We keep getting asked for a bridge saw by family stone yards and masonry training workshops, the people cutting worktops, sills and gravestones with one or two operators. They need a solid middle-priced machine that they can look after with ordinary tools. I'd plan on 60 a year. We're a steel fabrication shop with a small machine room, so remember that nothing here can plane a long bed, and we pour no concrete.

It has to take slabs up to 3200 x 2000 mm and cut them both lengthways and across without anyone re-handling the stone. The everyday blade is 600 mm with a 50 mm bore, and should cut stone 150 mm thick. With a 700 mm blade it must manage granite 180 mm thick, which is about 3100 kg on the machine, set down by the yard's crane. Ordinary slabs are stored on edge, so anything up to 1000 kg should be received nearly upright and laid flat by the machine in under a minute. Cuts should come out parallel and square within 1 mm over 3 m. I want 18.5 kW for the blade and 23.3 kW installed in total, on 380 V three-phase. Water arrives at 3 bar, and everything near the cut lives in abrasive slurry.

The usual bay is 7 m wide and 5.5 m deep, with 3.3 m clear overhead, and that includes every moving part at the ends of its travel. The stone should lie no higher than 850 mm so people can wipe it down and lift pieces off. Keep the machine under 7 tonnes without stone, because of transport and the floors.

The designer's answer:

**1. What the stone asks for**

- The largest load is 3.2 x 2.0 x 0.18 m x 2700 kg/m³ = 3110 kg, lying flat.
- The tilting load is a 1000 kg slab plus about 1415 kg of table and frame. With the centre 810 mm from the hinge, that is 2415 x 9.81 x 0.81 = 19.2 kN m.
- The cut itself is light: 115 N m at a 300 mm radius is 383 N. Weight, stiffness and slurry decide the structure.

**2. Move the saw, and only turn the stone**

A table travelling under a fixed beam would need twice the turned slab's length, 6.4 m, in a 5.5 m bay. A gantry on floor rails would run its ways through slurry. I choose a bridge on two stands 5000 mm apart, with its ways about 1.47 m above the floor. A turning table's corners swing at 1887 mm, well inside the stands.

For cross cuts, a turning head would hang the 180 kg motor and a long spindle ahead of the beam. The table turns instead, and the blade always cuts along the beam.

**3. Stands and beam without a planer**

Concrete stands of this outline would weigh about 2 t each and break the 7 t limit. These are welded from laser-cut and folded S235. Each has six pads, ground in one plane, and six M20 anchors.

The beam is three sections welded into a stack 375 mm high: a box chord, a narrower box web and an open trough. Its second moment is about 178 x 10⁶ mm⁴. The 875 kg carriage and head at mid-span bend it 8580 x 5000³ / (48 x 206000 x 178 x 10⁶) = 0.6 mm. The blade runs 2 mm into the timber slats, which covers that.

Accuracy comes from loose C45 bars. They are ground, levelled on jack screws, bedded in 4 mm of epoxy and screwed down. Each level axis rides on one inverted V and one flat way, so the gauge between them is free. Cast-iron shoes run in oil 32 mm deep, behind rubber wipers.

**4. Driving both ends of the bridge**

One gearmotor turns a cross shaft with a pinion at each rail. Separate motors would need electronic squaring. With the head at the V side, drag at a friction of 0.1 is (2 x 1370 + 775) x 9.81 x 0.1 = 3.4 kN, and 6.9 kN at 0.2.

The drive is rated at 8 kN, or 360 N m on a 45 mm pinion radius. The 1.1 kW motor gives 7.5 N m x 100, so the worm gearbox must be at least 48% efficient, and its maker must confirm the 360 N m. Speed is 66 mm/s.

Feed uses the same pinion with 1.5 kW and 60:1, for 110 mm/s. If the V carried the whole 875 kg, drag at 0.2 would be 3.4 kN against 8 kN rated.

**5. A head that straddles the beam**

A slide on the beam's face would need a long machined bed. Four chromed 60 mm posts run in eight bronze bushes, set in line with epoxy on a jig. The spindle passes under the beam, with the blade in front and the belt behind.

A 63 mm cylinder gives 31 kN at 10 MPa against 6.0 kN of head. Its stroke is 380 mm. At the top, a 700 mm blade clears 180 mm stone by 14 mm.

The 18.5 kW motor drives through four SPB ribs: 18500 W / 12.3 m/s = 1.5 kN of pull. Two angular-contact bearings at the blade take thrust; the tail bearing floats. Paired lip seals and a slinger keep slurry out.

Open in front, the blade guard would leave the blade's whole face bare to the operator. A cover of 3 mm sheet closes it, on four M8 screws, and comes off to change the blade. The guard is 130 mm deep, so the cover clears the spindle's end by 13 mm.

**6. Laying down and turning a slab**

Two 80 mm rams outside the base lift the tilting frame to 85 degrees. At the flat position their lever is 300 mm, so they give 100 kN x 0.30 = 30 kN m against 19.2. Near upright the load passes over the hinge. Load-holding valves stop it running away, and at 5 MPa the rams pull back with 13.6 kN m against 7 to 9, depending on the slab's shape.

The pump delivers 11 l/min, which fills both rams over 662 mm in 36 s to raise the table. Lowering takes less oil.

A bought slewing drive turns the table. Four track rollers carry its rim: even if they took everything, that is 4125 kg x 9.81 / 4 = 10 kN each if shared evenly. Two could end up with it all, 20 kN each, and their rating must be checked against that. A taper pin locks each quarter turn at a radius of 976 mm. Once it is in, the slewing motor presses the table against one side of it with 1000 N m, and the worm holds it there against the cut's 383 N x 1.6 m = 613 N m. Each socket is tightened with the table already square, and held against that same side.

**7. Bought parts, leads and hoses**

Motors, gearboxes, cylinders, slewing drive, bearings, blade, belt, sensors and switchgear are bought. The cabinet rides on the right saddle, so most leads stay on the bridge. Supply, water and lift oil reach it through a chain beside the right rail; a second chain serves the head. Table hoses lie slack under the base. Interlocks allow tilting only with the bridge parked, the blade at rest and the table locked.

**8. Making 60 a year**

- Plates, folded panels and covers: laser and brake, with no dedicated tooling. Bends stay open and simple.
- Rails, beam and frames: sawn sections, welded. Most closed tubes get vent holes.
- Ways: sawn, drilled and ground as loose bars. They are 3.9 m long and the racks 3.6 m, so who can grind and mill them must be settled before release.
- Shoes: milled grey iron. Shafts, flanges and caps: turned. Rack teeth: milled. Pinion teeth: hobbed.
- Slats: sawn acacia, with screw heads 30 mm below the surface.

**9. Assembly and service**

1. Weld the stands, grind their pads, then level, anchor and grout them.
2. Fit ways and racks to the rails, and bolt the rails down.
3. Fit rollers, slewing drive and lock to the tilting frame and pin it to its base; add rams, table and slats.
4. Fit the beam's ways and rack, slide on the carriage, then add the left saddle, the cross shaft and the right saddle.
5. Crane the bridge on, square it and tighten the shaft couplings; add both gearmotors and the lift cylinder.
6. Fit posts, spindle, motor and belt, then guards, blade, guard cover, cabinet and hoses.

Slats unscrew from above. Bushes and hinge pins have grease nipples, and the troughs have drain plugs. The motor lowers on four studs to release the belt. Ordinary keys and spanners serve for most of this, but the blade nut takes a 75 mm spanner, which must come with the saw.

**10. Check against the brief**

- Slab 3200 x 2000 mm: met. With the feed's end dogs set to trip just before the buffers, the blade reaches almost 1717 mm each side of centre. That cuts the full length, but on stone over about 20 mm thick the blade can't drop clear of a 3200 mm slab's ends and must be lowered into the stone. Across a turned slab, the last 450 mm needs a half turn of the table.
- 150 mm with the 600 mm blade: met, 170 mm beside the flanges.
- 180 mm with the 700 mm blade: met for reach, 350 - 125 - 2 = 223 mm beside the flanges, and for clearance, 14 mm.
- 3100 kg flat, and 1000 kg tilted: to be tested under load. A slab received upright stands on its long edge, on two stops. With the stops 1450 mm apart, that edge must be over about 1.5 m long to rest on both. For shorter slabs the stops move to a second pair of pockets, 460 mm apart, which serves edges down to about 0.5 m; the slab's middle must lie between the stops. Smaller pieces, at most 0.5 x 0.5 x 0.18 x 2700 = 122 kg, can't be received upright and must be set down flat. Nor can thick, low ones, so for them the need isn't met yet. The stops stand 72 mm above the slats, which leaves the middle of 180 mm stone 90 - 72 = 18 mm beyond their ends. Leaning back 5 degrees, it stays on only if it stands over 2 x 18 / 0.0875 = 411 mm high. Until the stops are made longer, any piece over 140 mm thick and under 800 mm high must be set down flat too.
- Under a minute: met by calculation, 36 s at most.
- Within 1 mm over 3 m: to be tested. Left free, lock-pin play, 0.16 mm in the socket and 0.1 mm in the cylinder, would allow 0.26 / 976 x 3000 = 0.8 mm. The carriage's 0.05 mm gib play can move the rim 0.05 / 156 x 1000 = 0.32 mm if the cut lifts it. The posts' 0.06 mm play, in bushes that bear over 455 mm and end 680 mm above the rim, adds 0.06 x (1 + 2 x 680 / 455) = 0.24 mm. Together that would be 1.4 mm. Pressing the table against one side of the pin takes out the 0.8 mm, which leaves 1 - 0.32 - 0.24 = 0.44 mm for the ways.
- Bay: not met yet. The saw alone fits, 6.3 m wide with the cabinet door open, 4.7 m deep over full travel and 2.97 m high with the head raised, but the fence it needs has no place in the bay so far.
- Stone height: met, 741 mm.
- Mass: about 6.0 t, met on estimate and to be weighed.
- Power: met, 18.5 + 1.5 + 1.1 + 2.2 = 23.3 kW at 380 V.
- Water at 3 bar: flow at the jets to be tested.
- Slurry: not met yet. The flat ways under the beam lie bare, and grit there would wear the gibs and open their play. They need wipers or covers.
- Middle price and 60 a year: not costed, nor are the shop's hours counted; both must be done before release.

Weak spots: below its guard up to 200 mm of a 600 mm blade stays bare, so the saw needs a fence, whose gate stays locked until blade and bridge stand still and keeps both from starting while it is open. The control panel must stand outside the fence. The fence's line in the bay, the gate's lock and the panel's new place and leads have to be worked out. Blade speed is fixed at 46 m/s for a 600 mm blade; life and cutting rate in granite must be tested. Feed has no encoder, only end switches.

The model that follows has no fence yet, keeps the panel on the bridge and leaves the ways under the beam bare. I won't release the saw for building until all three are put right.

design.py (build123d, millimetres) builds the pieces and their assembly, and ends with product, the parts list, where each made piece names the folder of its shop programs. Its other words: bodies: what moves as one, the first standing still; joins: how the copies of a body hold; joints: a tree, each at 0 in the pose drawn; flexible: thin and springy; stops: copies that meet at the end of a range; loops: pins that close a linkage; couples: gears, screws, belts and cables; cables: drawn only; order: each copy with the way it comes from, and how far; show: about six seconds of the product at work; stands: false if it is held, hung or bolted down; mounted: what a wall, door or bench holds; bends: pressed aside as the other moves; carries: the load of its use; yearly: how many are made in a year; spec: the ratings, loads, sizes and flows of such a product; turn: leaves its place by turning; drives: what moves each axis; tools: tool points with their payload; unit: two parts of one bought reducer or screw. Part 1 of 6:

FILE: design.py
"""Bridge saw for stone slabs: 600 blade, 18.5 kW, four-post head, tilting and turning table."""
import math
from contextlib import contextmanager

from build123d import *


# Stock plate and sheet
T2, T3, T5, T6, T10, T13, T16, T19, T25 = 1.9, 3.04, 4.76, 6.35, 9.53, 12.7, 15.88, 19.05, 25.4
BEND_R = {T2: 2, T3: 4, T5: 6, T10: 12}
CLEAR = {4: 4.5, 5: 5.5, 6: 6.6, 8: 9, 10: 11, 12: 13.5, 16: 17.5, 20: 22}  # ISO 273 medium
HEXAGON = {8: (13, 5.3, 6.8), 10: (16, 6.4, 8.4), 12: (18, 7.5, 10.8), 14: (21, 8.8, 12.8), 16: (24, 10, 14.8), 20: (30, 12.5, 18)}  # flats, head, nut
CAP_HEAD = {4: (7, 3), 5: (8.5, 4), 6: (10, 5), 8: (13, 6), 10: (16, 8), 12: (18, 10), 16: (24, 14)}  # head, key
WELD_NUT = {4: (9, 3.5, 0.7), 5: (10, 4, 0.8), 6: (11, 5, 1), 8: (14, 6.5, 1.25)}  # DIN 929: flats, height, pitch
WASHER_D, WASHER_T = {12: 25.4, 16: 30.7}, 3.4  # wedge-locking pairs; all other screws are set with thread locker
SINK_D, SUNK_HEAD, VENT_D = 20, 17.92, 7  # ISO 10642 M8
SUNK = (SINK_D - SUNK_HEAD) / 2
LEAD_IN = 0.5
NIPPLE_TAP, GREASE_WAY, GREASE_PORT = 10, 5, 3.5  # DIN 71412 A, M6


def row(count, pitch, middle=0):
    return [middle + (k - (count - 1) / 2) * pitch for k in range(count)]


def grid(firsts, seconds):
    return [(a, b) for a in firsts for b in seconds]


def polar(radius, angle):
    return radius * math.cos(math.radians(angle)), radius * math.sin(math.radians(angle))


def ring(count, across, start=0, about=(0, 0)):
    return [(about[0] + a, about[1] + b) for a, b in (polar(across / 2, start + 360 * k / count) for k in range(count))]


def mid(size, middle=0):
    return middle - size / 2, middle + size / 2


STAND_X, STAND_Y = 2500, 150
STAND_L, STAND_H, STAND_TOP = 4000, 1230, (203.2, 19.05)
STAND_IN, STAND_OUT, STAND_HALF = STAND_TOP[0] / 2, STAND_TOP[0] / 2 + T6, STAND_L / 2 - T10
PLINTH_W, PLINTH_H, FLARE_Z = 390, 150, 270
TOE_W, TOE_H, TOE_Y = 420, 165, 1700
SKIRT = [(PLINTH_W / 2, 0), (PLINTH_W / 2, PLINTH_H), (STAND_OUT, FLARE_Z)]
TOE = [(TOE_W / 2, 0), (TOE_W / 2, TOE_H), (STAND_OUT, FLARE_Z)]
ARCH = [(-135, 0), (135, 0), (105, 55), (-105, 55)]
RECESS_YS, RECESS_L, RECESS_ZS = row(3, 1310), 1210, mid(765, 752)
RECESS_X = STAND_OUT - 65
RECESS = [(STAND_IN, RECESS_ZS[0]), (RECESS_X, RECESS_ZS[0] + STAND_IN - RECESS_X), (RECESS_X, RECESS_ZS[1] - STAND_IN + RECESS_X), (STAND_IN, RECESS_ZS[1])]
SLING_YS, SLING_Z, SLING_TUBE = row(2, 710), 915, (177.8, 101.6, 5, 10)
ANCHOR_LUG, ANCHOR_LUG_YS = (90, 110), (-1600, -650, 650, 1600)  # on the outboard side
ANCHOR_PLATE = (110, STAND_HALF - RECESS_YS[-1] - RECESS_L / 2 - T6)  # inside each inboard toe, from the end to the last rib
ANCHOR_PLATE_HOLE = 75  # where a spanner reaches its nut through the arch
ISOLATOR_PLATE, ISOLATOR_PLATE_AT = (320, 330), (-1570, 880)  # both plates lie in the right stand's outboard recesses
SERVICE_PLATE, SERVICE_PLATE_AT = (360, 230), (1460, 880)
ISOLATOR_AT, ISOLATOR_SCREWS = (55, 0), grid(row(2, 110), row(2, 270))
STOP_BOX_AT, FIELD_BOX_X, FLOW_SWITCH_AT, SMALL_SCREWS = (-105, 90), -105, (110, 0), grid([0], row(2, 96))

# Rails, from the stand's middle; x counts outboard
PAD_W, PAD_H = 101.6, 50.8
PAD_YS = (-1900, -1175, -235, 235, 1175, 1900)
RAIL_W, RAIL_BOLT_XS = 177.8, row(2, 128)
RAIL_WEB = (76.2, 165.1, 5, 10)  # box sections: width, height, wall, corner
RAIL_TROUGH = (RAIL_W, 50.8, 9.525)  # channels: width, height, wall
RIB_YS = row(7, 470)
RAIL_Z = STAND_H + PAD_H
RAIL_WEB_Z = RAIL_Z + T13
RAIL_TROUGH_Z = RAIL_WEB_Z + RAIL_WEB[1]
RAIL_FLOOR = RAIL_TROUGH_Z + RAIL_TROUGH[2]
RAIL_CAP, CAP_SCREW_XS = (186, 42), row(2, 124)
STATION_Z, STATION_SCREWS = 1352, grid(row(2, 150), [0])

# Ways, shoes and buffers of both level axes. Each axis has one V and one flat way, so their gauge is free.
# A way is levelled on its jack screws, clamped straight to a wire and bedded in resin; its screw holes are then drilled through it and tapped.
# The troughs hold slideway oil 32 deep, over the flat ways and up the flanks of the Vs; screws through them are set in sealant.
WAY_AF, WAY_GRIND, WAY_L, WAY_X = 38.1, 0.2, 3910, 22
FLAT_WAY, BED_T = (44.45, 9.3), 4
WAY_SCREWS, WAY_JACKS = row(9, 470, -20), row(9, 470, 20)
JACK_WELL, JACK_THREAD = 10, 16
SHOE_W, SHOE_L, SHOE_H = 69.85, 180, 84
SHOE_LIFT, SHOE_GROOVE, FLAT_TOP = 22, 22, BED_T + FLAT_WAY[1]
SHOE_TOP = SHOE_LIFT + SHOE_H
SHOE_SCREWS = row(2, 110)
OIL_SLOT, OIL_GROOVE, OIL_GROOVE_YS = 15.875, (6.35, 1.5), row(3, 50)
WIPER_T, WIPER_NIP, WIPER_ZS, WIPER_SCREWS = 3, 0.2, (43, 100), grid(row(2, 42), [57])
DRAIN_D, RAIL_DRAIN, BEAM_DRAIN = 12, (62, -1700), (2200, 98)  # M12 x 1.5
BUFFER_D, BUFFER_L, BUFFER_X, BUFFER_Z, FEED_BUFFER_Z = 38, 30, -21, 21, 79
BUFFER_GAP = STAND_L / 2 - BUFFER_L
SHOE_NOSE = SHOE_L / 2 + WIPER_T + T10

# Racks and pinions
MODULE, PRESSURE_ANGLE, BACKLASH = 3, 20, 0.25
PINION_TEETH, RACK_TEETH = 30, 378
TOOTH_PITCH, PINION_R = math.pi * MODULE, MODULE * PINION_TEETH / 2
RACK_L, RACK_W, TRAVEL_RACK_H = RACK_TEETH * TOOTH_PITCH, 31.75, 44.45
RACK_X, RACK_SCREWS = -58, row(6, 680)
FEED_RACK_SCREWS = row(16, 230)  # its teeth face sideways, so only its screws hold it in mesh
PINION_FACE, PINION_HUB = 30, 40
PINION_L = PINION_FACE + PINION_HUB
SHAFT_D, WHEEL_D, SHAFT_PLAY = 40, 38, 0.02  # bores of pinions, bearings and couplings; of the worm wheels
SHAFT_SEAT, WHEEL_SEAT = SHAFT_D - SHAFT_PLAY, WHEEL_D - SHAFT_PLAY
PINION = [(2 * (PINION_R + MODULE), PINION_FACE), (64, PINION_HUB)]  # turned pieces: diameter and length of each step
PINION_BORE = [(SHAFT_D, PINION_L)]
WHEEL_KEY, PINION_KEY, LARGE_KEY = (10, 8, 110, 5), (12, 8, 63, 5), (14, 9, 45, 5.5)  # DIN 6885 A: width, height, length, depth in the shaft
KEEPER_D = 56

# Beam; y counts from its middle
BEAM_Y, BEAM_Z, BEAM_W = -470, 1468, 254
BEAM_CHORD = (BEAM_W, 101.6, 7.938, 12)
BEAM_WEB = (152.4, 165.1, 7.938, 12)
BEAM_TROUGH = (BEAM_W, 107.95, 9.525)
BEAM_WEB_Z = BEAM_Z + BEAM_CHORD[1]
BEAM_TROUGH_Z = BEAM_WEB_Z + BEAM_WEB[1]
BEAM_FLOOR, BEAM_TOP = BEAM_TROUGH_Z + BEAM_TROUGH[2], BEAM_TROUGH_Z + BEAM_TROUGH[1]
BEAM_MID = (BEAM_WEB_Z + BEAM_TROUGH_Z) / 2
SADDLE_W, SADDLE_L = 230, 1000
SADDLE_IN, SADDLE_OUT = mid(SADDLE_W, STAND_X)
BEAM_L = 2 * (SADDLE_IN - T19)
BEAM_BOLTS, BEAM_DOWELS = grid(row(2, 208), row(2, 110)), grid([104], row(2, 44))
DOWEL_D = 9.98  # reamed under the pin
BEAM_WAY_YS = row(2, 156)
RACK_SEAT, RACK_SEAT_Y, FEED_RACK_Y = (25.4, 44.45), 29, 10
STOP_BLOCK = (76.2, 38.1, 98)
DOG_RAIL, DOG_RAIL_Y, DOG_POST, DOG_POST_XS = (9.525, 44.45), -97, (31.75, 15.875), row(11, 452)
BEAM_STRIP_H, BEAM_STRIP_XS, BEAM_STRIP_SCREWS = 60, row(2, BEAM_L / 2), row(7, 338)
DOG_XS, DOG_L, DOG_H, DOG_EAR, DOG_WAIST = row(2, 4030), 160, 96, 32, 60
DOG_T = T13  # keeps the rail behind it twice their range from the feed switches
DOG_JAW = (19.05, 38.1, 9.525)  # an angle whose heel is as high as the rail is thick
DOG_SCREWS = grid(row(2, DOG_L - DOG_EAR), row(2, 68))

# Saddles and cross shaft; heights count from the cross shaft
SHAFT_Y, SHAFT_Z = 180, RAIL_FLOOR + TRAVEL_RACK_H - MODULE + PINION_R
NOSE = SADDLE_L / 2 - T3
HOOD = [(-NOSE, -35), (-NOSE, 125), (-200, 262), (200, 262), (NOSE, 125), (NOSE, -35)]
CHEEK_SKIRT = [(NOSE, -55), (320, -55), (290, -95), (-140, -95), (-170, -55), (-NOSE, -55)]
CHEEK_XS, HOOD_SCREW_Z = row(2, SADDLE_W - T19), 10
SADDLE_GAP = SADDLE_W - 2 * T19
SADDLE_SHOE_YS, SADDLE_WEB_YS, SADDLE_WEB_ZS = row(2, 720), row(2, 120), (-20, 240)
SHAFT_HOLE, PINION_HOLE = 48, 100
BEARING_BOLTS, BEARING_FOOT = grid([SHAFT_Y], row(2, 144)), 15  # UCFL208
GEARBOX_BOLTS, GEARBOX_REACH, GEARBOX_FOOT = ring(4, 175, 45), 151, 13  # size 090 worm gearbox, FD flange
GEARBOX_FACE, GEARBOX_HUB, WORM_X, FACE_SCREWS = 65, 70, -90, ring(4, 130, 45)
MOTOR_FLANGE_Y = 130
JOINT_X, COUPLING = 2280, (77, 100)  # clamp couplings, tightened once the bridge is square and both pinions bear
CROSS_TUBE, SHAFT_PLUG, PLUG_IN = (88.9, 6.35), [(76, 30), (SHAFT_SEAT, 55)], 20  # winds up 0.08 at the rack for each kN
PLUG_X = JOINT_X - 2 - sum(length for _, length in SHAFT_PLUG)
CROSS_SHAFT_L = 2 * (PLUG_X + PLUG_IN)
PINION_AT = STAND_X + RACK_X - PINION_FACE / 2 - JOINT_X
GEARBOX_AT = SADDLE_OUT + GEARBOX_REACH - JOINT_X
STUB_BAR, STUB_SEAT, STUB_KEY = 44.45, PINION_AT + PINION_L, PINION_AT + PINION_L / 2
DRIVE_STUB = [(SHAFT_SEAT, STUB_SEAT), (STUB_BAR, GEARBOX_AT - GEARBOX_HUB - STUB_SEAT), (WHEEL_SEAT, 2 * GEARBOX_HUB - 0.5)]
ENCODER_STUB = [(SHAFT_SEAT, STUB_SEAT), (STUB_BAR, 110), (SHAFT_SEAT, 58), (10, 14)]
ENCODER_REACH, ENCODER_BRACKET_W, ENCODER_FEET, ENCODER_SCREWS = 92, 70, row(2, 164), ring(3, 48, 90)
ENCODER_BRACKET = [(-96, 0), (-58, 0), (-58, ENCODER_REACH), (58, ENCODER_REACH), (58, 0), (96, 0)]
TAB_L, TAB_W, TAB_HOLE, SWITCH_D, SWITCH_NOSE, SWITCH_GAP = 50, 40, 30, 18, 23, 4  # M18 x 1 proximity switches of 8 range
TRAVEL_SWITCH_YS, TRAVEL_SWITCH_Z, FLAG, FLAG_Z = row(2, 110), 1472, (126, 70), 1435
HALF_TRAVEL, RUN_OUT = BUFFER_GAP - SADDLE_SHOE_YS[1] - SHOE_NOSE, 25  # a limit switch trips so far before the buffers, and stays on its flag
FLAG_YS = mid(2 * (HALF_TRAVEL - RUN_OUT + TRAVEL_SWITCH_YS[1]) + FLAG[1])
LASER_BRACKET = [(0, 165), (0, -40), (78, -330), (100, -330), (100, 165)]
LASER_Y, LASER_AT, LASER_SCREWS = -460, (55, 110), grid([0], row(2, 56))

# Carriage; x counts from the head's middle
HEAD_X = -190
CARRIAGE_XS, CARRIAGE_YS, CARRIAGE_TAIL = (-430, 360), (-280, 358), 250
DECK_Z = BEAM_FLOOR + SHOE_TOP
DECK_TOP = DECK_Z + T19
GIB, GIB_PLAY, GIB_XS, GIB_SCREWS = (50.8, 200, 12.7), 0.05, row(2, 380), row(2, 120)  # they run on two flat ways under the beam
GIB_GAP, GIB_JACKS = 3, row(2, 176)  # push and pull screws set the play
KEEL_TOP = BEAM_Z - FLAT_TOP - GIB_PLAY - GIB[2] - GIB_GAP
KEEL_Z = KEEL_TOP - T16
WALL_H, FRONT_WALL_Y, REAR_WALL_Y = DECK_Z - KEEL_TOP, -146, 238
SIDE_WALL_X = 295
CARRIAGE_SHOE_XS = row(2, 300)
POSTS = grid(row(2, 450), [-210]) + grid(row(2, 240), [298])
POST_BAR, POST_D, POST_LEAD = 60.325, 59.94, (0.3, 3)
BUSH_FLANGE, BUSH_SCREWS, BUSH_NIPPLE_Z = 14, ring(4, 100, 45)[::2], 7.5
POST_WIPER, CHOCK_T = (68, 4), 1.5
GUIDE_BUSH, GUIDE_BORE = [(118, BUSH_FLANGE), (76, 66)], [POST_WIPER, (62, 7), (60, 65), POST_WIPER]  # wiper, grease ring, bearing, wiper
RAM_AT, RAM_BOLTS, RAM_FLANGE = (0, -210), grid(row(2, 130), row(2, 60)), 18
LIFT = (-300, 80)  # the low end serves smaller blades, once the nuts of the depth stop are run up
DEPTH_ROD_AT, DEPTH_ROD_L, DEPTH_PITCH = (125, -245), 650, 2.5  # M20, long enough to stay in the deck at the top of the lift
GAUGE_AT, GAUGE_D, GAUGE_FLANGE, GAUGE_SCREWS = (-125, -245), 28, 5, grid(row(2, 52), [0])
FEED_AT = (-318, FEED_RACK_Y + MODULE - PINION_R)
FEED_PLATE, FEED_BOLTS = (170, 230), grid(row(2, 130), row(2, 186))
NECK_H = 65
NECK, NECK_BORE = [(156, NECK_H)], [(80, 18), (71, NECK_H - 22), (110, 4)]  # 6208 seat below, gearbox pilot above
NECK_Z = DECK_TOP + T13
FEED_BOX_Z, FEED_PINION_Z = NECK_Z + NECK_H + GEARBOX_FACE, BEAM_FLOOR + RACK_SEAT[1] + 1
FEED_SHAFT = [(SHAFT_SEAT, PINION_L), (48, NECK_Z - FEED_PINION_Z - PINION_L), (40.01, 20), (WHEEL_SEAT, FEED_BOX_Z + GEARBOX_HUB - NECK_Z - 20)]
FEED_SHAFT_KEYS = (PINION_L / 2, FEED_BOX_Z - FEED_PINION_Z)
JUNCTION_COVER, JUNCTION_ZS = [(215, 0), (0, 0), (0, 125)], (1410 - DECK_TOP, 0)
JUNCTION_SCREW_XS = (30, 150)
JUNCTION_SCREWS = grid(JUNCTION_SCREW_XS, (-T19 / 2, KEEL_Z + T16 / 2 - DECK_TOP))
JUNCTION_BOX_AT, JUNCTION_BOX_SCREWS, LEAD_HOLE_AT = (-350, 1700), grid([0], row(2, 176)), (-350, -185)
TRIP_AT, TRIP_ROD_D = (278, -308), 15.875
LIFT_SWITCH_ZS, LIFT_SWITCH_Y = (1465, 1785), -265
TRIP_DOG, TRIP_DOG_BORE, TRIP_DOG_HEEL = (92, 31.75, 25.4), 16, 20

# Head
SPINDLE_Z, MOTOR_Z, MOTOR_H = 1205, 2654, 180
CRADLE_Z, CROWN_Z = 1290, 2385
CRADLE_TOP, CROWN_TOP = CRADLE_Z + T25, CROWN_Z + T25
POST_L = CROWN_Z - CRADLE_TOP
HEAD_FRONT, HEAD_REAR = -408, 366
HEAD_PLATE = [(-236, HEAD_FRONT), (236, HEAD_FRONT), (236, -330), (298, -330), (298, -285), (270, -170), (215, 100), (215, HEAD_REAR),
              (-215, HEAD_REAR), (-215, 100), (-270, -170), (-270, -270), (-236, -330)]
HEAD_WINDOW = (mid(270), (-130, 220))
MOTOR_Y, MOTOR_FEET, MOTOR_FOOT = 344, grid(row(2, 279), (-121, -362)), 22  # IEC 180M, from the shaft's shoulder
MOTOR_PLATE, JACKS = (mid(440), (-250, 285)), grid(row(2, 384), (-120, 255))
COVER_W, COVER_ZS, COVER_SCREW_XS = 486, (CRADLE_Z - SPINDLE_Z, CROWN_TOP - SPINDLE_Z), row(3, 195)
COVER = [(COVER_W / 2, 70), (COVER_W / 2, 0), (-COVER_W / 2, 0), (-COVER_W / 2, 70)]
LOW_SCREW, HIGH_SCREW, GUARD_SCREW = COVER_ZS[0] + T25 / 2, COVER_ZS[1] - T25 / 2, 335
COVER_TAB, NAME_PLATE, NAME_PLATE_Z = (44, 30), (250, 235), 2113
GUARD_Y, GUARD_DEPTH = HEAD_FRONT - T2 - T3, 130  # the cover clears the spindle's end by 13
GUARD_RIM = [(-415, -76), (-415, 115), (-165, 373), (130, 373), (400, 162), (400, 30)]
GUARD_BACK = [(-421, -76), (-421, 118), (-168, 379), (132, 379), (406, 165), (406, 28), (150, -76), (60, -100), (-60, -100), (-150, -76)]
GUARD_STRIP = ((-355, 375), mid(20, 155))
GUARD_LUG_L = 20
GUARD_LUGS = [(GUARD_RIM[0][0] + T19 / 2, 20), (-145, GUARD_RIM[2][1] - T19 / 2), (115, GUARD_RIM[2][1] - T19 / 2), (GUARD_RIM[-1][0] - T19 / 2, 60)]  # a 700 blade passes between them
FLAP, FLAP_T, FLAP_Z, FLAP_SCREWS, FLAP_STRIP_H = (110, 195), 3, -55, row(2, 70), 24
BELT_GUARD = [(-155, 0), (-112, 0), (-112, 116), (112, 116), (112, 0), (155, 0)]
BELT_GUARD_ZS, BELT_GUARD_XS = (-105, MOTOR_Z - SPINDLE_Z + 140), row(2, 276)
HUB_HOLE, TAKE_UP, JACK_L, JACK_NUT = 100, (-39, 45), 150, 8
WATER_AT, VALVE_Z, VALVE_BALL, PIPE_Z = (270, GUARD_Y + T3 + 20), 1400, 45, 1475
PIPE, PIPE_L = (21.3, 2.6), 965  # half-inch pipe
STAY_SCREW_XS, ELBOW = (-95, -60), (40, 12)

# Spindle, from the blade end but for flange and nut
SPINDLE_TIP, BLADE_Y = -530, -480
BLADE_D, BLADE_CORE, BLADE_KERF, BLADE_TEETH, ARBOR_D = 600, 3.6, 4.8, 72, 50
JET_YS, JET_L, JET_TOE = row(2, 60, BLADE_Y + BLADE_CORE / 2), 45, 15  # the jets lean in, and meet the blade's faces at the roots of its segments
JET_YOKE = 50  # the water crosses to the front jet so far to the side, outside the rim of a 700 blade
SPINDLE_HANGER_YS, HANGER_R, HANGER_BOLT_XS = (-400, 295), 85, row(2, 124)
HANGER_T = 25
HANGER_BOLTS = grid(HANGER_BOLT_XS, [y + HANGER_T / 2 for y in SPINDLE_HANGER_YS])
HOUSING_Y = SPINDLE_HANGER_YS[0] + HANGER_T
HOUSING_L = SPINDLE_HANGER_YS[1] - HOUSING_Y
SPINDLE_BEARING, FEED_BEARING, SEAL = (60, 110, 22), (40, 80, 18), (55, 72, 10)  # 7212 and 6212; 6208; lip seal
CAP_FLANGE, CAP_SPIGOT, CAP_LIP, CAP_SCREWS = 15, 35, 3, ring(4, 128, 45)
CAP_NIP = 0.5  # the nose cap bears on the outer rings and stands so far off its hanger, on a bead of sealant
HANGER_SCREWS, HANGER_WELL = ring(4, 130), (15, 9)  # they clamp each hanger to the housing, sunk under the cap (DIN 974)
SEAT_L = CAP_SPIGOT - HANGER_T + 2 * SPINDLE_BEARING[2]
HOUSING, HOUSING_BORE = [(146.05, HOUSING_L)], [(110, SEAT_L), (101.6, HOUSING_L - 2 * SEAT_L), (110, SEAT_L)]
CAP, CAP_BORE = [(148, CAP_FLANGE), (109.95, CAP_SPIGOT + CAP_NIP)], [(57, CAP_LIP), (72, 20), (98, 27 + CAP_NIP)]
PULLEY_D, PULLEY_L, PULLEY_SEAT, SHAFT_END = 167, 112, 48, 110  # SPB, 160 pitch diameter; longer than its seat, so that the keeper clamps it
SLIP, JOURNAL_D = 0.04, 60.01  # play under flange and pulley; bearing seats k5
CLIP_GROOVE = (57, 3.15)  # DIN 471, 60 x 3
SPINDLE = [(48, 31), (44.5, 6), (ARBOR_D - SLIP, 75), (SEAL[0], 36), (60, 14), (57, 5), (JOURNAL_D, 42), (69.85, 583),
           (JOURNAL_D, 22), CLIP_GROOVE, (59.9, 13.85), (SEAL[0], 43), (PULLEY_SEAT - SLIP, SHAFT_END)]
SPINDLE_KEYS, FINE_PITCH = (83, 929), 2
FLANGE_D, FLANGE_T = 250, 20  # beside them this blade cuts 170 deep, a 700 blade 220
INNER_FLANGE, INNER_FLANGE_BORE = [(FLANGE_D, FLANGE_T), (105, 38.4)], [(190, 2), (ARBOR_D, 56.4)]
OUTER_FLANGE, OUTER_FLANGE_BORE = [(FLANGE_D, 14), (110, 6)], [(190, 2), (ARBOR_D, 18)]
PULLEY, PULLEY_BORE = [(90, 30), (PULLEY_D, 82)], [(PULLEY_SEAT, PULLEY_L)]
GROOVES, GROOVE_W, GROOVE_DEPTH, GROOVE_ANGLE = row(4, 19, 71), 16.3, 17.5, 34

# Table
TABLE_L, TABLE_W, TABLE_Z = 3200, 2000, 530
FRAME_L, FRAME_W, BASE_Z = 1580, 1500, 130
TUBE_W, TUBE_H = 76.2, 120.65
TILT_Z, REST_PAD = BASE_Z + TUBE_H + T25, (100, 44.45)
FRAME_TUBE, HINGE_TUBE = (TUBE_W, TUBE_H, 6.35, 10), (TUBE_W, TUBE_H, 15.875, 19)
EDGE_TUBE, JOIST_TUBE = (TUBE_W, TUBE_H, 7.938, 10), (50.8, TUBE_H, 5, 8)
TILT_TOP, TABLE_TOP = TILT_Z + TUBE_H, TABLE_Z + TUBE_H
LEG_TUBE, LEG_X, LEG_Y = (152.4, 101.6, 6.35, 10), 712, 699
SOLE, LEVELLER_X, ANCHOR_X = ((-85, 175), mid(120)), 108, 148
HINGE_XS, HINGE_Y, HINGE_Z = row(2, 1380), -810, (BASE_Z + TUBE_H + TILT_Z) / 2
LEAF, LEAF_SCREWS = (190, 120), grid(row(2, 144), row(2, 66))
LUG_REACH, LUG_R = -FRAME_W / 2 - T19 - HINGE_Y, 37
LUG = [(LUG_REACH, 22), (LUG_REACH, 125), (LUG_REACH - 14, 125)]
FORK_GAP, EYE_W, PIN_D, BUSH_D = 70, 68, 40, 48
FORK_W = FORK_GAP + 2 * T19
PIN_FLOAT, PIN_FLAT, PIN_STOP = 0.8, 21, (10, 20)  # a flat on its head keeps a pin from turning in its fork
PIN = [(50, 8), (PIN_D - 0.08, FORK_W + PIN_FLOAT)]  # the cheeks of a fork are welded against a spacer, then bored in line
PIN_MID = PIN[0][1] + FORK_W / 2
PIVOT_BUSH, PIVOT_BORE = [(BUSH_D + 0.08, EYE_W)], [(PIN_D + 0.08, EYE_W)]  # pressing closes the bore by as much
TILT = 85
RAM_X, RAM_FOOT_Y, RAM_HEAD_Y, OUTRIGGER_L = 870, 540, -340, 150
EAR_REACH, EAR_RISE, EAR_R = 115, 20, 42
EAR = [(EAR_REACH, EAR_RISE + 10), (EAR_REACH, EAR_RISE + TUBE_H - 10)]
RAM_FOOT, RAM_HEAD = Vector(0, RAM_FOOT_Y, BASE_Z - EAR_RISE), Vector(0, RAM_HEAD_Y, TILT_TOP + EAR_RISE)
HINGE = Vector(0, HINGE_Y, HINGE_Z)
RAM_SHUT = (RAM_HEAD - RAM_FOOT).length
RAM_STROKE = (HINGE + (RAM_HEAD - HINGE).rotate(Axis.X, TILT) - RAM_FOOT).length - RAM_SHUT
RAM_FULL_STROKE = 670  # the spare lies at the shut end, so that the frame always lands on its rest pads
BEARER_XS, JOIST_XS, SLEW_PLATE = row(2, 440), row(6, 460), 540
SLEW_Z = TILT_TOP + T16
SLEW_H, SLEW_WORM = TABLE_Z - T16 - SLEW_Z, (240, 45)
SLEW_FOOT_BOLTS, SLEW_RING_BOLTS = ring(6, 250, 30), ring(6, 360, 30)
TRACK_R, TRACK_W, TRACK_T, ROLLER_ANGLES = 802, 84, 25, (62, 118, 242, 298)
ROLLER_D, ROLLER_W, ROLLER_GAP, ROLLER_BASE = 90, 32, 32.4, (126, 146)  # PWTR 4090
ROLLER_PIN = [PIN[0], (PIN_D - 0.04, ROLLER_GAP + 2 * T19 + PIN_FLOAT)]
ROLLER_Z, ROLLER_BASE_Z = TABLE_Z - TRACK_T - ROLLER_D / 2, TILT_TOP + T13 + T2
ROLLER_SCREWS = grid(row(2, 100), row(2, 116))
ROLLER_CHEEK = [(y, ROLLER_BASE_Z + T10 - ROLLER_Z) for y in mid(126)]
LOCK_AT, LOCK_STROKE, LOCK_PLATE, LOCK_BOLTS = (690, -690), 31, (150, 110), grid(row(2, 110), [0])
LOCK_TAPER, SOCKET_MOUTH = (5, 10), 36  # together they catch 8 to each side
LOCK_SWITCH_ZS, LOCK_SWITCH_Y = (21, 46), 26
TILT_FLAG, FLAT_SWITCH_X = (40, 85), 450
HOME_SWITCH_Z, HOME_DOG_D, TABLE_BOX_Y = TILT_TOP - 12, 31.75, -300
SOCKET, SOCKET_BORE, SOCKET_BOLTS, SOCKET_PLAY = (140, 76.2), 30.163, grid(row(2, 96), [0]), 4.5  # a 1 3/16 inch drill
DECK_SHEETS = 4
SHEET_W = TABLE_L / DECK_SHEETS
SLAT_W, SLAT_H, SLAT_EDGE, SLAT_SINK, SLAT_BOLT_YS = 119, 87, 3, 30, row(2, 1900)
SLAT_TOP = TABLE_TOP + T3 + SLAT_H
CUT_DEPTH = round(SLAT_TOP + BLADE_D / 2 - SPINDLE_Z) - 2  # the lift at which the blade is 2 into the slats
STOP_DEPTH = CUT_DEPTH - 3  # where the depth stop lands on the carriage
TRIP_DOG_ZS = (1510, LIFT_SWITCH_ZS[1] - CUT_DEPTH + TRIP_DOG[2] / 2)  # the upper dog is set for cutting, not parked at the top
SHEET_SLAT_XS = [x for pair in row(3, SHEET_W / 3) for x in row(2, SLAT_W + 3, pair)]
SLAT_XS = [sheet + x for sheet in row(DECK_SHEETS, SHEET_W) for x in SHEET_SLAT_XS]
POCKET, POCKET_L, POCKET_XS = (120.65, 31.75, 6.35), 128, row(2, 1450) + row(2, 460)  # the inner pair, in line with two joists, serves short slabs
SLAB_STOP, SLAB_STOPS_AT = (300, 101.6, 22.225), grid(row(2, 140), [FRAME_W / 2 + 40])
GRIP_D = 45
STRIKER, STRIKER_X = (155, 86), -880

# Cable chains and trays
TRAY, SIDE_TRAY, SIDE_TRAY_L = (127, 101.6, 5), (152.4, 57.15, 5), 3400
TRAY_Y, TRAY_Z = SADDLE_L / 2 + TRAY[0] / 2, 1522
SIDE_TRAY_X, SIDE_TRAY_Y, SIDE_TRAY_Z = 2755, 495, 1075  # the chain is fixed at mid-travel
TRAY_ARM_YS, TRAY_ARM, TRAY_ARM_RISE = row(3, 1420, -160), (60, 35), 140
CHAIN_LINKS, CHAIN_PITCH, CHAIN_W, CHAIN_H, CHAIN_SLOPE = 14, 80, 116, 50, 22
CHAIN_L, CHAIN_SCREWS = CHAIN_LINKS * CHAIN_PITCH, (-20, -60)
SIDE_CHAIN_W, LOOP_LINKS, TOWED_LINKS = 141, 7, 6
LOOP_R = CHAIN_PITCH / 2 / math.sin(math.pi / 2 / LOOP_LINKS)
SIDE_CHAIN_Z = SIDE_TRAY_Z + SIDE_TRAY[2] + CHAIN_H / 2
SIDE_LANES = {"water": 23, "valves": 47, "mains": 70, "pump": 91, "lift up": 108, "lift down": 124}
CHAIN_Y, CHAIN_TOP, CHAIN_END_X = SADDLE_L / 2 + TRAY[2], (-150, 2305), -300
CHAIN_ARM, CHAIN_ARM_X, CHAIN_ARM_L = (44.45, 44.45, 4, 6), -186, 205

# Cabinet, from its lower inboard front corner, and control panel
CABINET_D, CABINET_W, CABINET_H = 260, 760, 855
CABINET_Y, CABINET_Z = 285, 1626
CABINET_SHELL = [(CABINET_D, CABINET_W), (0, CABINET_W), (0, 0), (CABINET_D, 0)]
SHELF = [(CABINET_D, -120), (CABINET_D, 0), (0, 0), (0, -120)]
SHELF_WINDOW, SHELF_WINDOW_AT = (TRAY[0], 62), (TRAY_Y - CABINET_Y, -71)
SHELF_BOLTS, CABINET_SCREWS = grid((45, 180), (-95, -50)), grid((55, 205), (240, 700))
DOORWAY, DOOR_W, DOOR_H, LATCH_X = ((28, 518), (35, 820)), 520, 825, 478
DOOR_GAP, DOOR_SEAL = 3, (3, 4)  # soft sponge, squeezed by a quarter
DOOR_AXIS, DOOR_HINGE_ZS = (CABINET_D + T2 + DOOR_GAP + 8, 4), (150, 705)
FILTER, FILTER_ZS = 92, (150, 740)
CHASSIS, CHASSIS_ZS = [(T2, 510), (20, 510), (20, 40), (T2, 40)], (60, 800)
DIN_Y, DIN_L, DIN_ZS, DIN_SCREWS = 275, 450, (270, 430, 600, 735, 140), row(2, 432)
SWITCHGEAR = ({"Terminal strip": [0]}, {"Inverter": (-130, -30), "Branch breaker": [50], "Power supply": [130]},
              {"Current transformer": [-190], "PLC": [-90], "Safety relay": [10], "Branch breaker": (58, 130)},
              {"Main breaker": [160], "Contactor": row(4, 57, -2), "Overload relay": (-139, -185)}, {"Spindle brake": [-174]})  # rail by rail
GLANDS = {"spindle": 20, "feed": 12, "signals": 10, "mains": 22, "pump": 12, "valves": 16, "travel": 12, "laser": 5, "panel": 14, "encoder": 6, "limits": 5, "earth": 7}
GLAND_AT, GLAND_WINDOW, GLAND_YS, GLAND_SCREWS, GLAND_T = (130, 412), (60, 340), row(len(GLANDS), 27), row(2, 366), 7.5
PANEL_W, PANEL_H, PANEL_D, PANEL_X, PANEL_Z = 315, 345, 110, 2540, 1615
PANEL_CASE = [(135, -PANEL_D), (PANEL_W / 2, -PANEL_D), (PANEL_W / 2, 0), (-PANEL_W / 2, 0), (-PANEL_W / 2, -PANEL_D), (-135, -PANEL_D)]
PANEL_BRACKET, PANEL_FEET, PANEL_LEAD = (88.9, 88.9, 6.35), grid((-90, 30), [-50]), (-110, -45)
PANEL_SCREWS = grid(row(2, 286), (20, PANEL_H - 20))
SCREEN, SCREEN_AT, METER, METER_AT = (132, 128), (-62, 128), (92, 45), (-70, 245)
BUTTON_D, STOP_AT = 22.3, (90, 262)  # IEC 60947-5-1
BUTTONS, PENDANT_AT, PENDANT_LEAD = grid(row(3, 38, 76), (70, 130, 190)), (105, -65), (110, -20)
PACK_AT = (3150, 2200)


# Features. Across X a sketch counts y, z; across Y it counts x, z; across Z it counts x, y.
ALONG = {"X": (1, 0, 0), "Y": (0, 1, 0), "Z": (0, 0, 1)}
CUT = Mode.SUBTRACT


def across(axis, at):
    return {"X": Plane.YZ.offset(at), "Y": Plane.XZ.offset(-at), "Z": Plane.XY.offset(at)}[axis]


def pull(sketch, axis, span, mode=Mode.ADD):
    extrude(across(axis, span[0]) * sketch, amount=span[1] - span[0], dir=ALONG[axis], mode=mode)


def outline(corners):
    """A polygon; a third number rounds its corner."""
    if sum(a[0] * b[1] - a[1] * b[0] for a, b in zip(corners, [*corners[1:], corners[0]])) < 0:
        corners = corners[::-1]
    face = Face(Wire.make_polygon([c[:2] for c in corners]))
    for a, b, radius in (c for c in corners if len(c) == 3):
        face = face.fillet_2d(radius, [face.vertices().sort_by_distance((a, b, 0))[0]])
    return face


def prism(corners, axis, span, mode=Mode.ADD):
    pull(outline(corners), axis, span, mode)


def slab(first, second, axis, span, corner=0, mode=Mode.ADD):
    with BuildSketch() as shape:
        with Locations((sum(first) / 2, sum(second) / 2)):
            Rectangle(abs(first[1] - first[0]), abs(second[1] - second[0]))
        if corner:
            fillet(shape.vertices(), corner)
    pull(shape.sketch, axis, span, mode)


def block(xs, ys, zs, mode=Mode.ADD):
    slab(xs, ys, "Z", zs, mode=mode)


def boss(d, axis, span, places=((0, 0),), mode=Mode.ADD):
    with BuildSketch() as shape:
        with Locations(*places):
            Circle(d / 2)
    pull(shape.sketch, axis, span, mode)


def holes(d, axis, span, places=((0, 0),)):
    boss(d, axis, span, places, CUT)


def sunk_holes(mouth, places):
    """For countersunk M8 screws, in a piece that stands on z = 0."""
    with Locations(*[(x, y, mouth) for x, y in places]):
        CounterSinkHole(CLEAR[8] / 2, SINK_D / 2, mouth, 90)


def hexagon(flats, axis, span, places=((0, 0),), mode=Mode.ADD):
    with BuildSketch() as shape:
        with Locations(*places):
            RegularPolygon(flats / 2, 6, major_radius=False)
    pull(shape.sketch, axis, span, mode)


def box_tube(section, axis, span):
    width, height, wall, corner = section
    slab(mid(width), mid(height), axis, span, corner)
    slab(mid(width - 2 * wall), mid(height - 2 * wall), axis, span, corner - wall, CUT)


def mitred_tube(section, length):
    """A frame member along X whose long side faces -Y."""
    box_tube(section, "X", mid(length))
    long, short, side = length / 2 + 1, length / 2 - section[0] - 1, section[0] / 2 + 1
    prism([(-long, -side), (long, -side), (short, side), (-short, side)], "Z", mid(2 * section[1]), Mode.INTERSECT)


def vent(section):
    holes(VENT_D, "Z", (-section[1] / 2, 0))


def channel(section, axis, span):
    width, height, wall = section
    slab(mid(width), (0, height), axis, span)
    slab(mid(width - 2 * wall), (wall, height), axis, span, mode=CUT)


def angle_bar(section, span):
    width, height, wall = section
    prism([(0, 0), (width, 0), (width, wall), (wall, wall), (wall, height), (0, height)], "X", span)


def folded(path, thickness, axis, span):
    """Bent sheet that lies to the left of the path."""
    ways = [(Vector(b) - Vector(a)).normalized() for a, b in zip(path, path[1:])]
    near, far = [], []
    for point, before, after in zip(path, [ways[0], *ways], [*ways, ways[-1]]):
        other = Vector(point) + Vector(0, 0, 1).cross(before + after) * thickness / (1 + before.dot(after))
        turn, inner = before.cross(after).Z, BEND_R[thickness]
        near.append((*point, inner + thickness * (turn > 0)) if abs(turn) > 1e-6 else point)
        far.append((other.X, other.Y, inner + thickness * (turn < 0)) if abs(turn) > 1e-6 else (other.X, other.Y))
    prism(near + far[::-1], axis, span)


def eye_plate(radius, foot, thickness, bore):
    """A lug across X: a round end about the origin, with tangents to the corners of its foot, which run anticlockwise."""
    touch = [polar(radius, math.degrees(math.atan2(b, a) + side * math.acos(radius / math.hypot(a, b))))
             for (a, b), side in ((foot[0], -1), (foot[-1], 1))]
    with BuildSketch() as shape:
        with BuildLine():
            Polyline(touch[0], *foot, touch[1])
            TangentArc(touch[1], touch[0], tangent=Vector(touch[1]) - Vector(foot[-1]))
        make_face()
        Circle(bore / 2, mode=CUT)
    pull(shape.sketch, "X", mid(thickness))


def length_of(steps):
    return sum(length for _, length in steps)


def contour(steps, inside=False):
    """Radius and height along a stepped shaft or bore, with a lead-in on every proud edge."""
    points, z, out = [], 0, -1 if inside else 1
    for k, (d, length) in enumerate(steps):
        first, last = (not 0 <= n < len(steps) or out * (d - steps[n][0]) > 2 * LEAD_IN for n in (k - 1, k + 1))
        points += [(d / 2 - out * LEAD_IN, z), (d / 2, z + LEAD_IN)] if first else [(d / 2, z)]
        z += length
        points += [(d / 2, z - LEAD_IN), (d / 2 - out * LEAD_IN, z)] if last else [(d / 2, z)]
    return points


def spun(corners, mode=Mode.ADD):
    revolve(Plane.XZ * outline(corners), Axis.Z, mode=mode)


def turned(steps, bore=None):
    spun(contour(steps) + (contour(bore, True)[::-1] if bore else [(0, length_of(steps)), (0, 0)]))


def keyseat(key, shaft_d, at):
    """In the +X side of a shaft along Z."""
    width, _, length, depth = key
    with BuildSketch() as shape:
        with Locations((0, at)):
            SlotOverall(length, width, rotation=90)
    pull(shape.sketch, "X", (shaft_d / 2 - depth, shaft_d / 2), CUT)


def keyway_top(key, bore_d):
    return bore_d / 2 - key[3] + key[1] + 0.3


def keyway(key, bore_d, span):
    block((0, keyway_top(key, bore_d)), mid(key[0]), span, CUT)


def rack_side(height):
    """Corners of a rack seen from its side; the tips of the teeth lie at 0."""
    slope, depth = math.tan(math.radians(PRESSURE_ANGLE)), 2.25 * MODULE
    top = TOOTH_PITCH / 4 + MODULE * slope
    gap = [(-top, 0), (depth * slope - top, -depth), (top - depth * slope, -depth), (top, 0)]
    teeth = [(at + a, b) for at in row(RACK_TEETH, TOOTH_PITCH) for a, b in gap]
    return [(-RACK_L / 2, -height), (-RACK_L / 2, 0), *teeth, (RACK_L / 2, 0), (RACK_L / 2, -height)]


def way_half(height):
    """Half the width between a way's ground flanks, at a height over its seat."""
    return (WAY_AF - height / 2 - WAY_AF / 4 - WAY_GRIND) / math.cos(math.radians(30))


def groove_half(depth):
    return GROOVE_W / 2 - depth * math.tan(math.radians(GROOVE_ANGLE / 2))


def mirrored(half):
    return half + [(-c[0], *c[1:]) for c in half[::-1]]


# Stands and rails
def make_stand_top():
    with BuildPart() as p:
        block(mid(STAND_TOP[0]), mid(2 * STAND_HALF), (-STAND_TOP[1], 0))
        holes(16, "Z", (-STAND_TOP[1], 0), grid(RAIL_BOLT_XS, PAD_YS))
    return p.part


def make_stand_rib():
    foot = PLINTH_W / 2 - T5
    with BuildPart() as p:
        prism(mirrored([(foot, 0), (foot, PLINTH_H - T5), (STAND_IN, FLARE_Z - T5), (STAND_IN, STAND_H - STAND_TOP[1])]), "Y", mid(T6))
        prism(ARCH, "Y", mid(T6), CUT)
    return p.part


def make_stand_face():
    with BuildPart() as p:
        block(mid(T6), (0, STAND_HALF), (FLARE_Z, STAND_H))
        for y in RECESS_YS[1:]:
            block(mid(T6), mid(RECESS_L, y), RECESS_ZS, CUT)
    return p.part


def make_stand_panel():
    with BuildPart() as p:
        folded(RECESS, T5, "Y", mid(RECESS_L))
    return p.part


def make_sling_panel():
    width, height, _, corner = SLING_TUBE
    with BuildPart() as p:
        folded(RECESS, T5, "Y", mid(RECESS_L))
        for y in SLING_YS:
            slab(mid(width + 0.4, y), mid(height + 0.4, SLING_Z), "X", (0, RECESS_X), corner + 0.2, CUT)
    return p.part


def make_sling_tube():
    with BuildPart() as p:
        box_tube(SLING_TUBE, "X", mid(2 * (RECESS_X + T6)))
    return p.part


def make_stand_skirt():
    with BuildPart() as p:
        folded(SKIRT, T5, "Y", mid(TOE_Y))
    return p.part


def make_stand_toe():
    with BuildPart() as p:
        folded(TOE, T5, "Y", mid(STAND_HALF - TOE_Y - T10))
    return p.part


def make_toe_rib():
    with BuildPart() as p:
        prism(mirrored(TOE), "Y", mid(T10))
        prism(ARCH, "Y", mid(T10), CUT)
    return p.part


def make_stand_end():
    with BuildPart() as p:
        prism(mirrored([*TOE, (STAND_OUT, STAND_H)]), "Y", mid(T10))
        prism(ARCH, "Y", mid(T10), CUT)
    return p.part


def make_anchor_lug():
    with BuildPart() as p:
        prism([(0, -ANCHOR_LUG[1] / 2), (ANCHOR_LUG[0], -ANCHOR_LUG[1] / 2, 15), (ANCHOR_LUG[0], ANCHOR_LUG[1] / 2, 15), (0, ANCHOR_LUG[1] / 2)], "Z", (0, T13))
        holes(CLEAR[20], "Z", (0, T13), [(ANCHOR_LUG[0] / 2, 0)])
    return p.part


def make_anchor_plate():
    with BuildPart() as p:
        block((0, ANCHOR_PLATE[0]), mid(ANCHOR_PLATE[1]), (0, T13))
        holes(CLEAR[20], "Z", (0, T13), [(ANCHOR_PLATE_HOLE, 0)])
    return p.part


def about(centre, spots):
    return [(centre[0] + a, centre[1] + b) for a, b in spots]


def make_isolator_plate():
    with BuildPart() as p:
        slab(*map(mid, ISOLATOR_PLATE), "Z", (-T10, 0), 10)
        holes(6, "Z", (-T10, 0), about(ISOLATOR_AT, ISOLATOR_SCREWS) + about(STOP_BOX_AT, SMALL_SCREWS))
    return p.part


def make_service_plate():
    with BuildPart() as p:
        slab(*map(mid, SERVICE_PLATE), "Z", (-T10, 0), 10)
        holes(6, "Z", (-T10, 0), about((FIELD_BOX_X, 0), JUNCTION_BOX_SCREWS) + about(FLOW_SWITCH_AT, SMALL_SCREWS))
    return p.part


def make_rail_pad():
    # The six pads of a stand are ground in one plane after welding
    with BuildPart() as p:
        block(mid(PAD_W), mid(PAD_W), (0, PAD_H))
    return p.part


def make_rail_foot():
    with BuildPart() as p:
        block(mid(RAIL_W), mid(STAND_L), (0, T13))
        holes(CLEAR[16], "Z", (0, T13), grid(RAIL_BOLT_XS, PAD_YS))
    return p.part


def make_rail_web():
    with BuildPart() as p:
        box_tube(RAIL_WEB, "Y", mid(STAND_L))
        holes(VENT_D, "X", (0, RAIL_WEB[0] / 2), [(PAD_YS[3], 0)])
    return p.part


def make_rail_trough():
    with BuildPart() as p:
        channel(RAIL_TROUGH, "Y", mid(STAND_L))
        holes(8, "Z", (0, RAIL_TROUGH[2]), grid([WAY_X], WAY_SCREWS))
        holes(CLEAR[8], "Z", (0, RAIL_TROUGH[2]), grid([RACK_X], RACK_SCREWS))
        holes(DRAIN_D, "Z", (0, RAIL_TROUGH[2]), [RAIL_DRAIN])
    return p.part


def make_rail_rib():
    with BuildPart() as p:
        block(mid((RAIL_W - RAIL_WEB[0]) / 2), mid(T10), (0, RAIL_WEB[1]))
    return p.part


def make_rail_end():
    with BuildPart() as p:
        block(mid(RAIL_W), (0, T13), (RAIL_Z - RAIL_FLOOR, RAIL_TROUGH[1] - RAIL_TROUGH[2]))
        holes(8, "Y", (0, T13), grid([BUFFER_X, *CAP_SCREW_XS], [BUFFER_Z]))
        holes(6, "Y", (0, T13), [(x, STATION_Z - RAIL_FLOOR) for x, _ in STATION_SCREWS])
    return p.part


def make_rail_cap():
    with BuildPart() as p:
        slab(mid(RAIL_CAP[0]), mid(RAIL_CAP[1]), "Y", (0, T6), 4)
        holes(CLEAR[8], "Y", (0, T6), grid(CAP_SCREW_XS, [0]))
    return p.part


def make_way():
    # An inverted V with a flat crest: hexagon bar, ground on its upper flanks
    side = WAY_AF * math.tan(math.radians(30))
    waist = WAY_AF / 2 - WAY_GRIND
    with BuildPart() as p:
        prism(mirrored([(side / 2, 0), (way_half(waist), waist), (way_half(WAY_AF), WAY_AF)]), "Y", mid(WAY_L))
        sunk_holes(WAY_AF, grid([0], WAY_SCREWS))
        holes(8, "Z", (0, JACK_THREAD), grid([0], WAY_JACKS))
        holes(JACK_WELL, "Z", (JACK_THREAD, WAY_AF), grid([0], WAY_JACKS))
    return p.part


def make_flat_way():
    with BuildPart() as p:
        block(mid(FLAT_WAY[0]), mid(WAY_L), (0, FLAT_WAY[1]))
        sunk_holes(FLAT_WAY[1], grid([0], WAY_SCREWS))
        holes(8, "Z", (0, FLAT_WAY[1]), grid([0], WAY_JACKS))
    return p.part


def shoe_block(lift):
    """lift: its underside over the trough's floor. The wiper sits at its +Y end."""
    top = SHOE_TOP - lift
    block(mid(SHOE_W), mid(SHOE_L), (0, top))
    holes(12, "Z", (top - 26, top), grid([0], SHOE_SCREWS))
    holes(8, "Y", (SHOE_L / 2 - 18, SHOE_L / 2), about((0, -lift), WIPER_SCREWS))


def shoe_half(depth):
    return way_half(SHOE_LIFT - BED_T + depth)


def make_shoe():
    with BuildPart() as p:
        shoe_block(SHOE_LIFT)
        prism(mirrored([(shoe_half(0), 0), (shoe_half(SHOE_GROOVE), SHOE_GROOVE)]), "Y", mid(SHOE_L), CUT)
        block(mid(SHOE_W), mid(OIL_SLOT), (0, SHOE_GROOVE), CUT)  # lets the bath in to the flanks
    return p.part


def make_flat_shoe():
    with BuildPart() as p:
        shoe_block(FLAT_TOP)
        for y in OIL_GROOVE_YS:
            block(mid(SHOE_W), mid(OIL_GROOVE[0], y), (0, OIL_GROOVE[1]), CUT)
    return p.part


def make_way_wiper():
    crest = BED_T + WAY_AF - WIPER_NIP
    with BuildPart() as p:
        block(mid(SHOE_W), mid(WIPER_T), (SHOE_LIFT, WIPER_ZS[1]))
        prism(mirrored([(shoe_half(0) - WIPER_NIP, SHOE_LIFT), (shoe_half(crest - SHOE_LIFT) - WIPER_NIP, crest)]), "Y", mid(WIPER_T), CUT)
        holes(CLEAR[8], "Y", mid(WIPER_T), WIPER_SCREWS)
    return p.part


def make_flat_wiper():
    with BuildPart() as p:
        block(mid(SHOE_W), mid(WIPER_T), (FLAT_TOP - WIPER_NIP, WIPER_ZS[1]))
        holes(CLEAR[8], "Y", mid(WIPER_T), WIPER_SCREWS)
    return p.part


def make_wiper_plate():
    # Clamps a wiper, and meets the buffer with its whole face
    with BuildPart() as p:
        slab(mid(SHOE_W), WIPER_ZS, "Y", mid(T10), 3)
        holes(CLEAR[8], "Y", mid(T10), WIPER_SCREWS)
    return p.part


def make_bumper_plate():
    # A wiper plate whose leg runs between way and rack, down to the rail's buffer
    (low, high), (far, near) = WIPER_ZS, mid(BUFFER_D, BUFFER_X - WAY_X)
    toe = BUFFER_Z - BUFFER_D / 2
    with BuildPart() as p:
        prism([(SHOE_W / 2, low, 3), (SHOE_W / 2, high, 3), (-SHOE_W / 2, high, 3), (far, low + 10, 3), (far, toe, 3), (near, toe, 3), (near, low, 5)], "Y", mid(T10))
        holes(CLEAR[8], "Y", mid(T10), WIPER_SCREWS)
    return p.part


def make_shoe_shim():
    with BuildPart() as p:
        slab(mid(SHOE_W), mid(SHOE_L), "Z", (-T2, 0), 3)
        holes(CLEAR[12], "Z", (-T2, 0), grid([0], SHOE_SCREWS))
    return p.part


def make_travel_rack():
    with BuildPart() as p:
        prism(rack_side(TRAVEL_RACK_H), "X", mid(RACK_W))
        holes(8, "Z", (-TRAVEL_RACK_H, 15 - TRAVEL_RACK_H), grid([0], RACK_SCREWS))
    return p.part


def make_travel_flag():
    with BuildPart() as p:
        block((0, FLAG[0]), mid(FLAG[1]), (0, T10))
    return p.part

def make_tray_arm():
    (post, depth), reach = TRAY_ARM, SIDE_TRAY_X + SIDE_TRAY[0] / 2 - STAND_X - STAND_OUT
    with BuildPart() as p:
        prism([(0, TRAY_ARM_RISE), (post, TRAY_ARM_RISE, 8), (post, 0, 8), (reach, 0), (reach, -depth, 8), (0, -depth)], "Y", mid(T10))
    return p.part


def make_tow_plate():
    # Hangs under the cabinet's shelf and draws the side chain
    top = CABINET_Z - T10 - SIDE_CHAIN_Z - 2 * LOOP_R
    with BuildPart() as p:
        prism([(-CHAIN_PITCH, -CHAIN_H / 2, 6), (0, -CHAIN_H / 2, 6), (CHAIN_PITCH, top), (-30, top), (-CHAIN_PITCH, CHAIN_H / 2, 6)], "Y", (-T6, 0))
        holes(CLEAR[8], "Y", (-T6, 0), grid(CHAIN_SCREWS, [0]))
    return p.part


def make_side_tray():
    with BuildPart() as p:
        channel(SIDE_TRAY, "Y", mid(SIDE_TRAY_L))
        holes(CLEAR[8], "X", (0, SIDE_TRAY[0] / 2), [(y, SIDE_TRAY[2] + CHAIN_H / 2) for y in CHAIN_SCREWS])
    return p.part


# Beam
def make_beam_chord():
    with BuildPart() as p:
        box_tube(BEAM_CHORD, "X", mid(BEAM_L))
        holes(VENT_D, "Y", (0, BEAM_W / 2))
        holes(8, "Z", (-BEAM_CHORD[1] / 2, 0), grid(WAY_SCREWS, BEAM_WAY_YS))
    return p.part


def make_beam_web():
    with BuildPart() as p:
        box_tube(BEAM_WEB, "X", mid(BEAM_L))
        holes(VENT_D, "Y", (0, BEAM_WEB[0] / 2))
    return p.part


def make_beam_trough():
    with BuildPart() as p:
        channel(BEAM_TROUGH, "X", mid(BEAM_L))
        holes(8, "Z", (0, BEAM_TROUGH[2]), grid(WAY_SCREWS, BEAM_WAY_YS))
        holes(DRAIN_D, "Z", (0, BEAM_TROUGH[2]), [BEAM_DRAIN])
        holes(5, "Y", (-BEAM_W / 2, 0), [(x + a, BEAM_TROUGH[1] - BEAM_STRIP_H / 2) for x, a in grid(BEAM_STRIP_XS, BEAM_STRIP_SCREWS)])
    return p.part


def make_beam_end():
    with BuildPart() as p:
        block(mid(T19), mid(BEAM_W), (BEAM_Z - BEAM_MID, BEAM_TOP - BEAM_MID))
        holes(CLEAR[16], "X", mid(T19), BEAM_BOLTS)
        holes(DOWEL_D, "X", mid(T19), BEAM_DOWELS)
    return p.part


def make_beam_strip():
    with BuildPart() as p:
        slab(mid(BEAM_L / 2 - 10), mid(BEAM_STRIP_H), "Z", (0, T2), 2)
        holes(CLEAR[5], "Z", (0, T2), grid(BEAM_STRIP_SCREWS, [0]))
    return p.part


def make_rack_seat():
    with BuildPart() as p:
        block(mid(RACK_L), mid(RACK_SEAT[0]), (0, RACK_SEAT[1]))
        holes(8, "Z", (RACK_SEAT[1] - 19, RACK_SEAT[1]), grid(FEED_RACK_SCREWS, [0]))
    return p.part


def make_feed_rack():
    with BuildPart() as p:
        prism(rack_side(RACK_W), "Z", (0, RACK_W))
        sunk_holes(RACK_W, grid(FEED_RACK_SCREWS, [FEED_RACK_Y - RACK_SEAT_Y]))
    return p.part


def make_stop_block():
    with BuildPart() as p:
        block((0, STOP_BLOCK[0]), mid(STOP_BLOCK[1]), (0, STOP_BLOCK[2]))
        holes(8, "X", (0, 15), [(0, FEED_BUFFER_Z)])
    return p.part


def make_dog_rail():
    with BuildPart() as p:
        block(mid(BEAM_L - 20), mid(DOG_RAIL[1]), (0, DOG_RAIL[0]))
        sunk_holes(DOG_RAIL[0], grid(DOG_POST_XS, [0]))
    return p.part


def make_dog_post():
    with BuildPart() as p:
        slab(*map(mid, DOG_POST), "Y", (0, -DOG_RAIL_Y - (DOG_RAIL[0] + BEAM_WEB[0]) / 2))
        holes(8, "Y", (0, 12))
    return p.part


def make_feed_dog():
    with BuildPart() as p:
        block(mid(DOG_L - DOG_EAR), mid(DOG_T), mid(DOG_WAIST))
        for x in row(2, DOG_L - DOG_EAR):
            slab(mid(DOG_EAR, x), mid(DOG_H), "Y", mid(DOG_T), 12)
        holes(CLEAR[8], "Y", mid(DOG_T), DOG_SCREWS)
    return p.part


def make_dog_clamp():
    with BuildPart() as p:
        angle_bar(DOG_JAW, mid(DOG_L))
        holes(8, "Y", (0, DOG_JAW[2]), [(x, z + DOG_H / 2) for x, z in DOG_SCREWS[::2]])
    return p.part


def make_chain_tray():
    front = (-TRAY[0] / 2, 0)
    with BuildPart() as p:
        channel(TRAY, "X", mid(2 * SADDLE_OUT))
        holes(CLEAR[8], "Y", front, [(side + x, SHAFT_Z + HOOD_SCREW_Z - TRAY_Z) for side in mid(2 * STAND_X) for x in CHEEK_XS])
        holes(CLEAR[8], "Y", front, [(CHAIN_END_X + x, TRAY[2] + CHAIN_H / 2) for x in CHAIN_SCREWS])
    return p.part


# Saddles and travel drive
def cheek_blank():
    prism([(*corner, BEND_R[T3] + 2) for corner in HOOD[1:-1]] + CHEEK_SKIRT, "X", mid(T19))
    for span in ((-NOSE, 20 - NOSE), (NOSE - 20, NOSE)):
        holes(8, "Y", span, [(0, HOOD_SCREW_Z)])
    holes(14, "X", mid(T19), BEARING_BOLTS)


def make_inner_cheek():
    with BuildPart() as p:
        cheek_blank()
        holes(SHAFT_HOLE, "X", mid(T19), [(SHAFT_Y, 0)])
        for d, places in ((16, BEAM_BOLTS), (DOWEL_D, BEAM_DOWELS)):
            holes(d, "X", mid(T19), [(y, z + BEAM_MID - SHAFT_Z) for y, z in places])
    return p.part


def make_drive_cheek():
    with BuildPart() as p:
        cheek_blank()
        holes(PINION_HOLE, "X", mid(T19), [(SHAFT_Y, 0)])
        holes(12, "X", mid(T19), [(SHAFT_Y + y, z) for y, z in GEARBOX_BOLTS])
    return p.part


def make_cabinet_cheek():
    with BuildPart() as p:
        cheek_blank()
        holes(PINION_HOLE, "X", mid(T19), [(SHAFT_Y, 0)])
        holes(8, "X", mid(T19), [(SHAFT_Y + y, 0) for y in ENCODER_FEET])
        holes(12, "X", mid(T19), [(CABINET_Y + y, CABINET_Z + z - SHAFT_Z) for y, z in SHELF_BOLTS])
    return p.part


def make_shoe_pad():
    with BuildPart() as p:
        block(mid(SADDLE_GAP), mid(SHOE_L), (0, T19))
        holes(CLEAR[12], "Z", (0, T19), grid([WAY_X], SHOE_SCREWS))
    return p.part


def make_saddle_web():
    with BuildPart() as p:
        block(mid(SADDLE_GAP), mid(T10), SADDLE_WEB_ZS)
    return p.part


def make_saddle_hood():
    with BuildPart() as p:
        folded(HOOD, T3, "X", mid(SADDLE_W))
        holes(CLEAR[8], "Y", mid(SADDLE_L), grid(CHEEK_XS, [HOOD_SCREW_Z]))
    return p.part
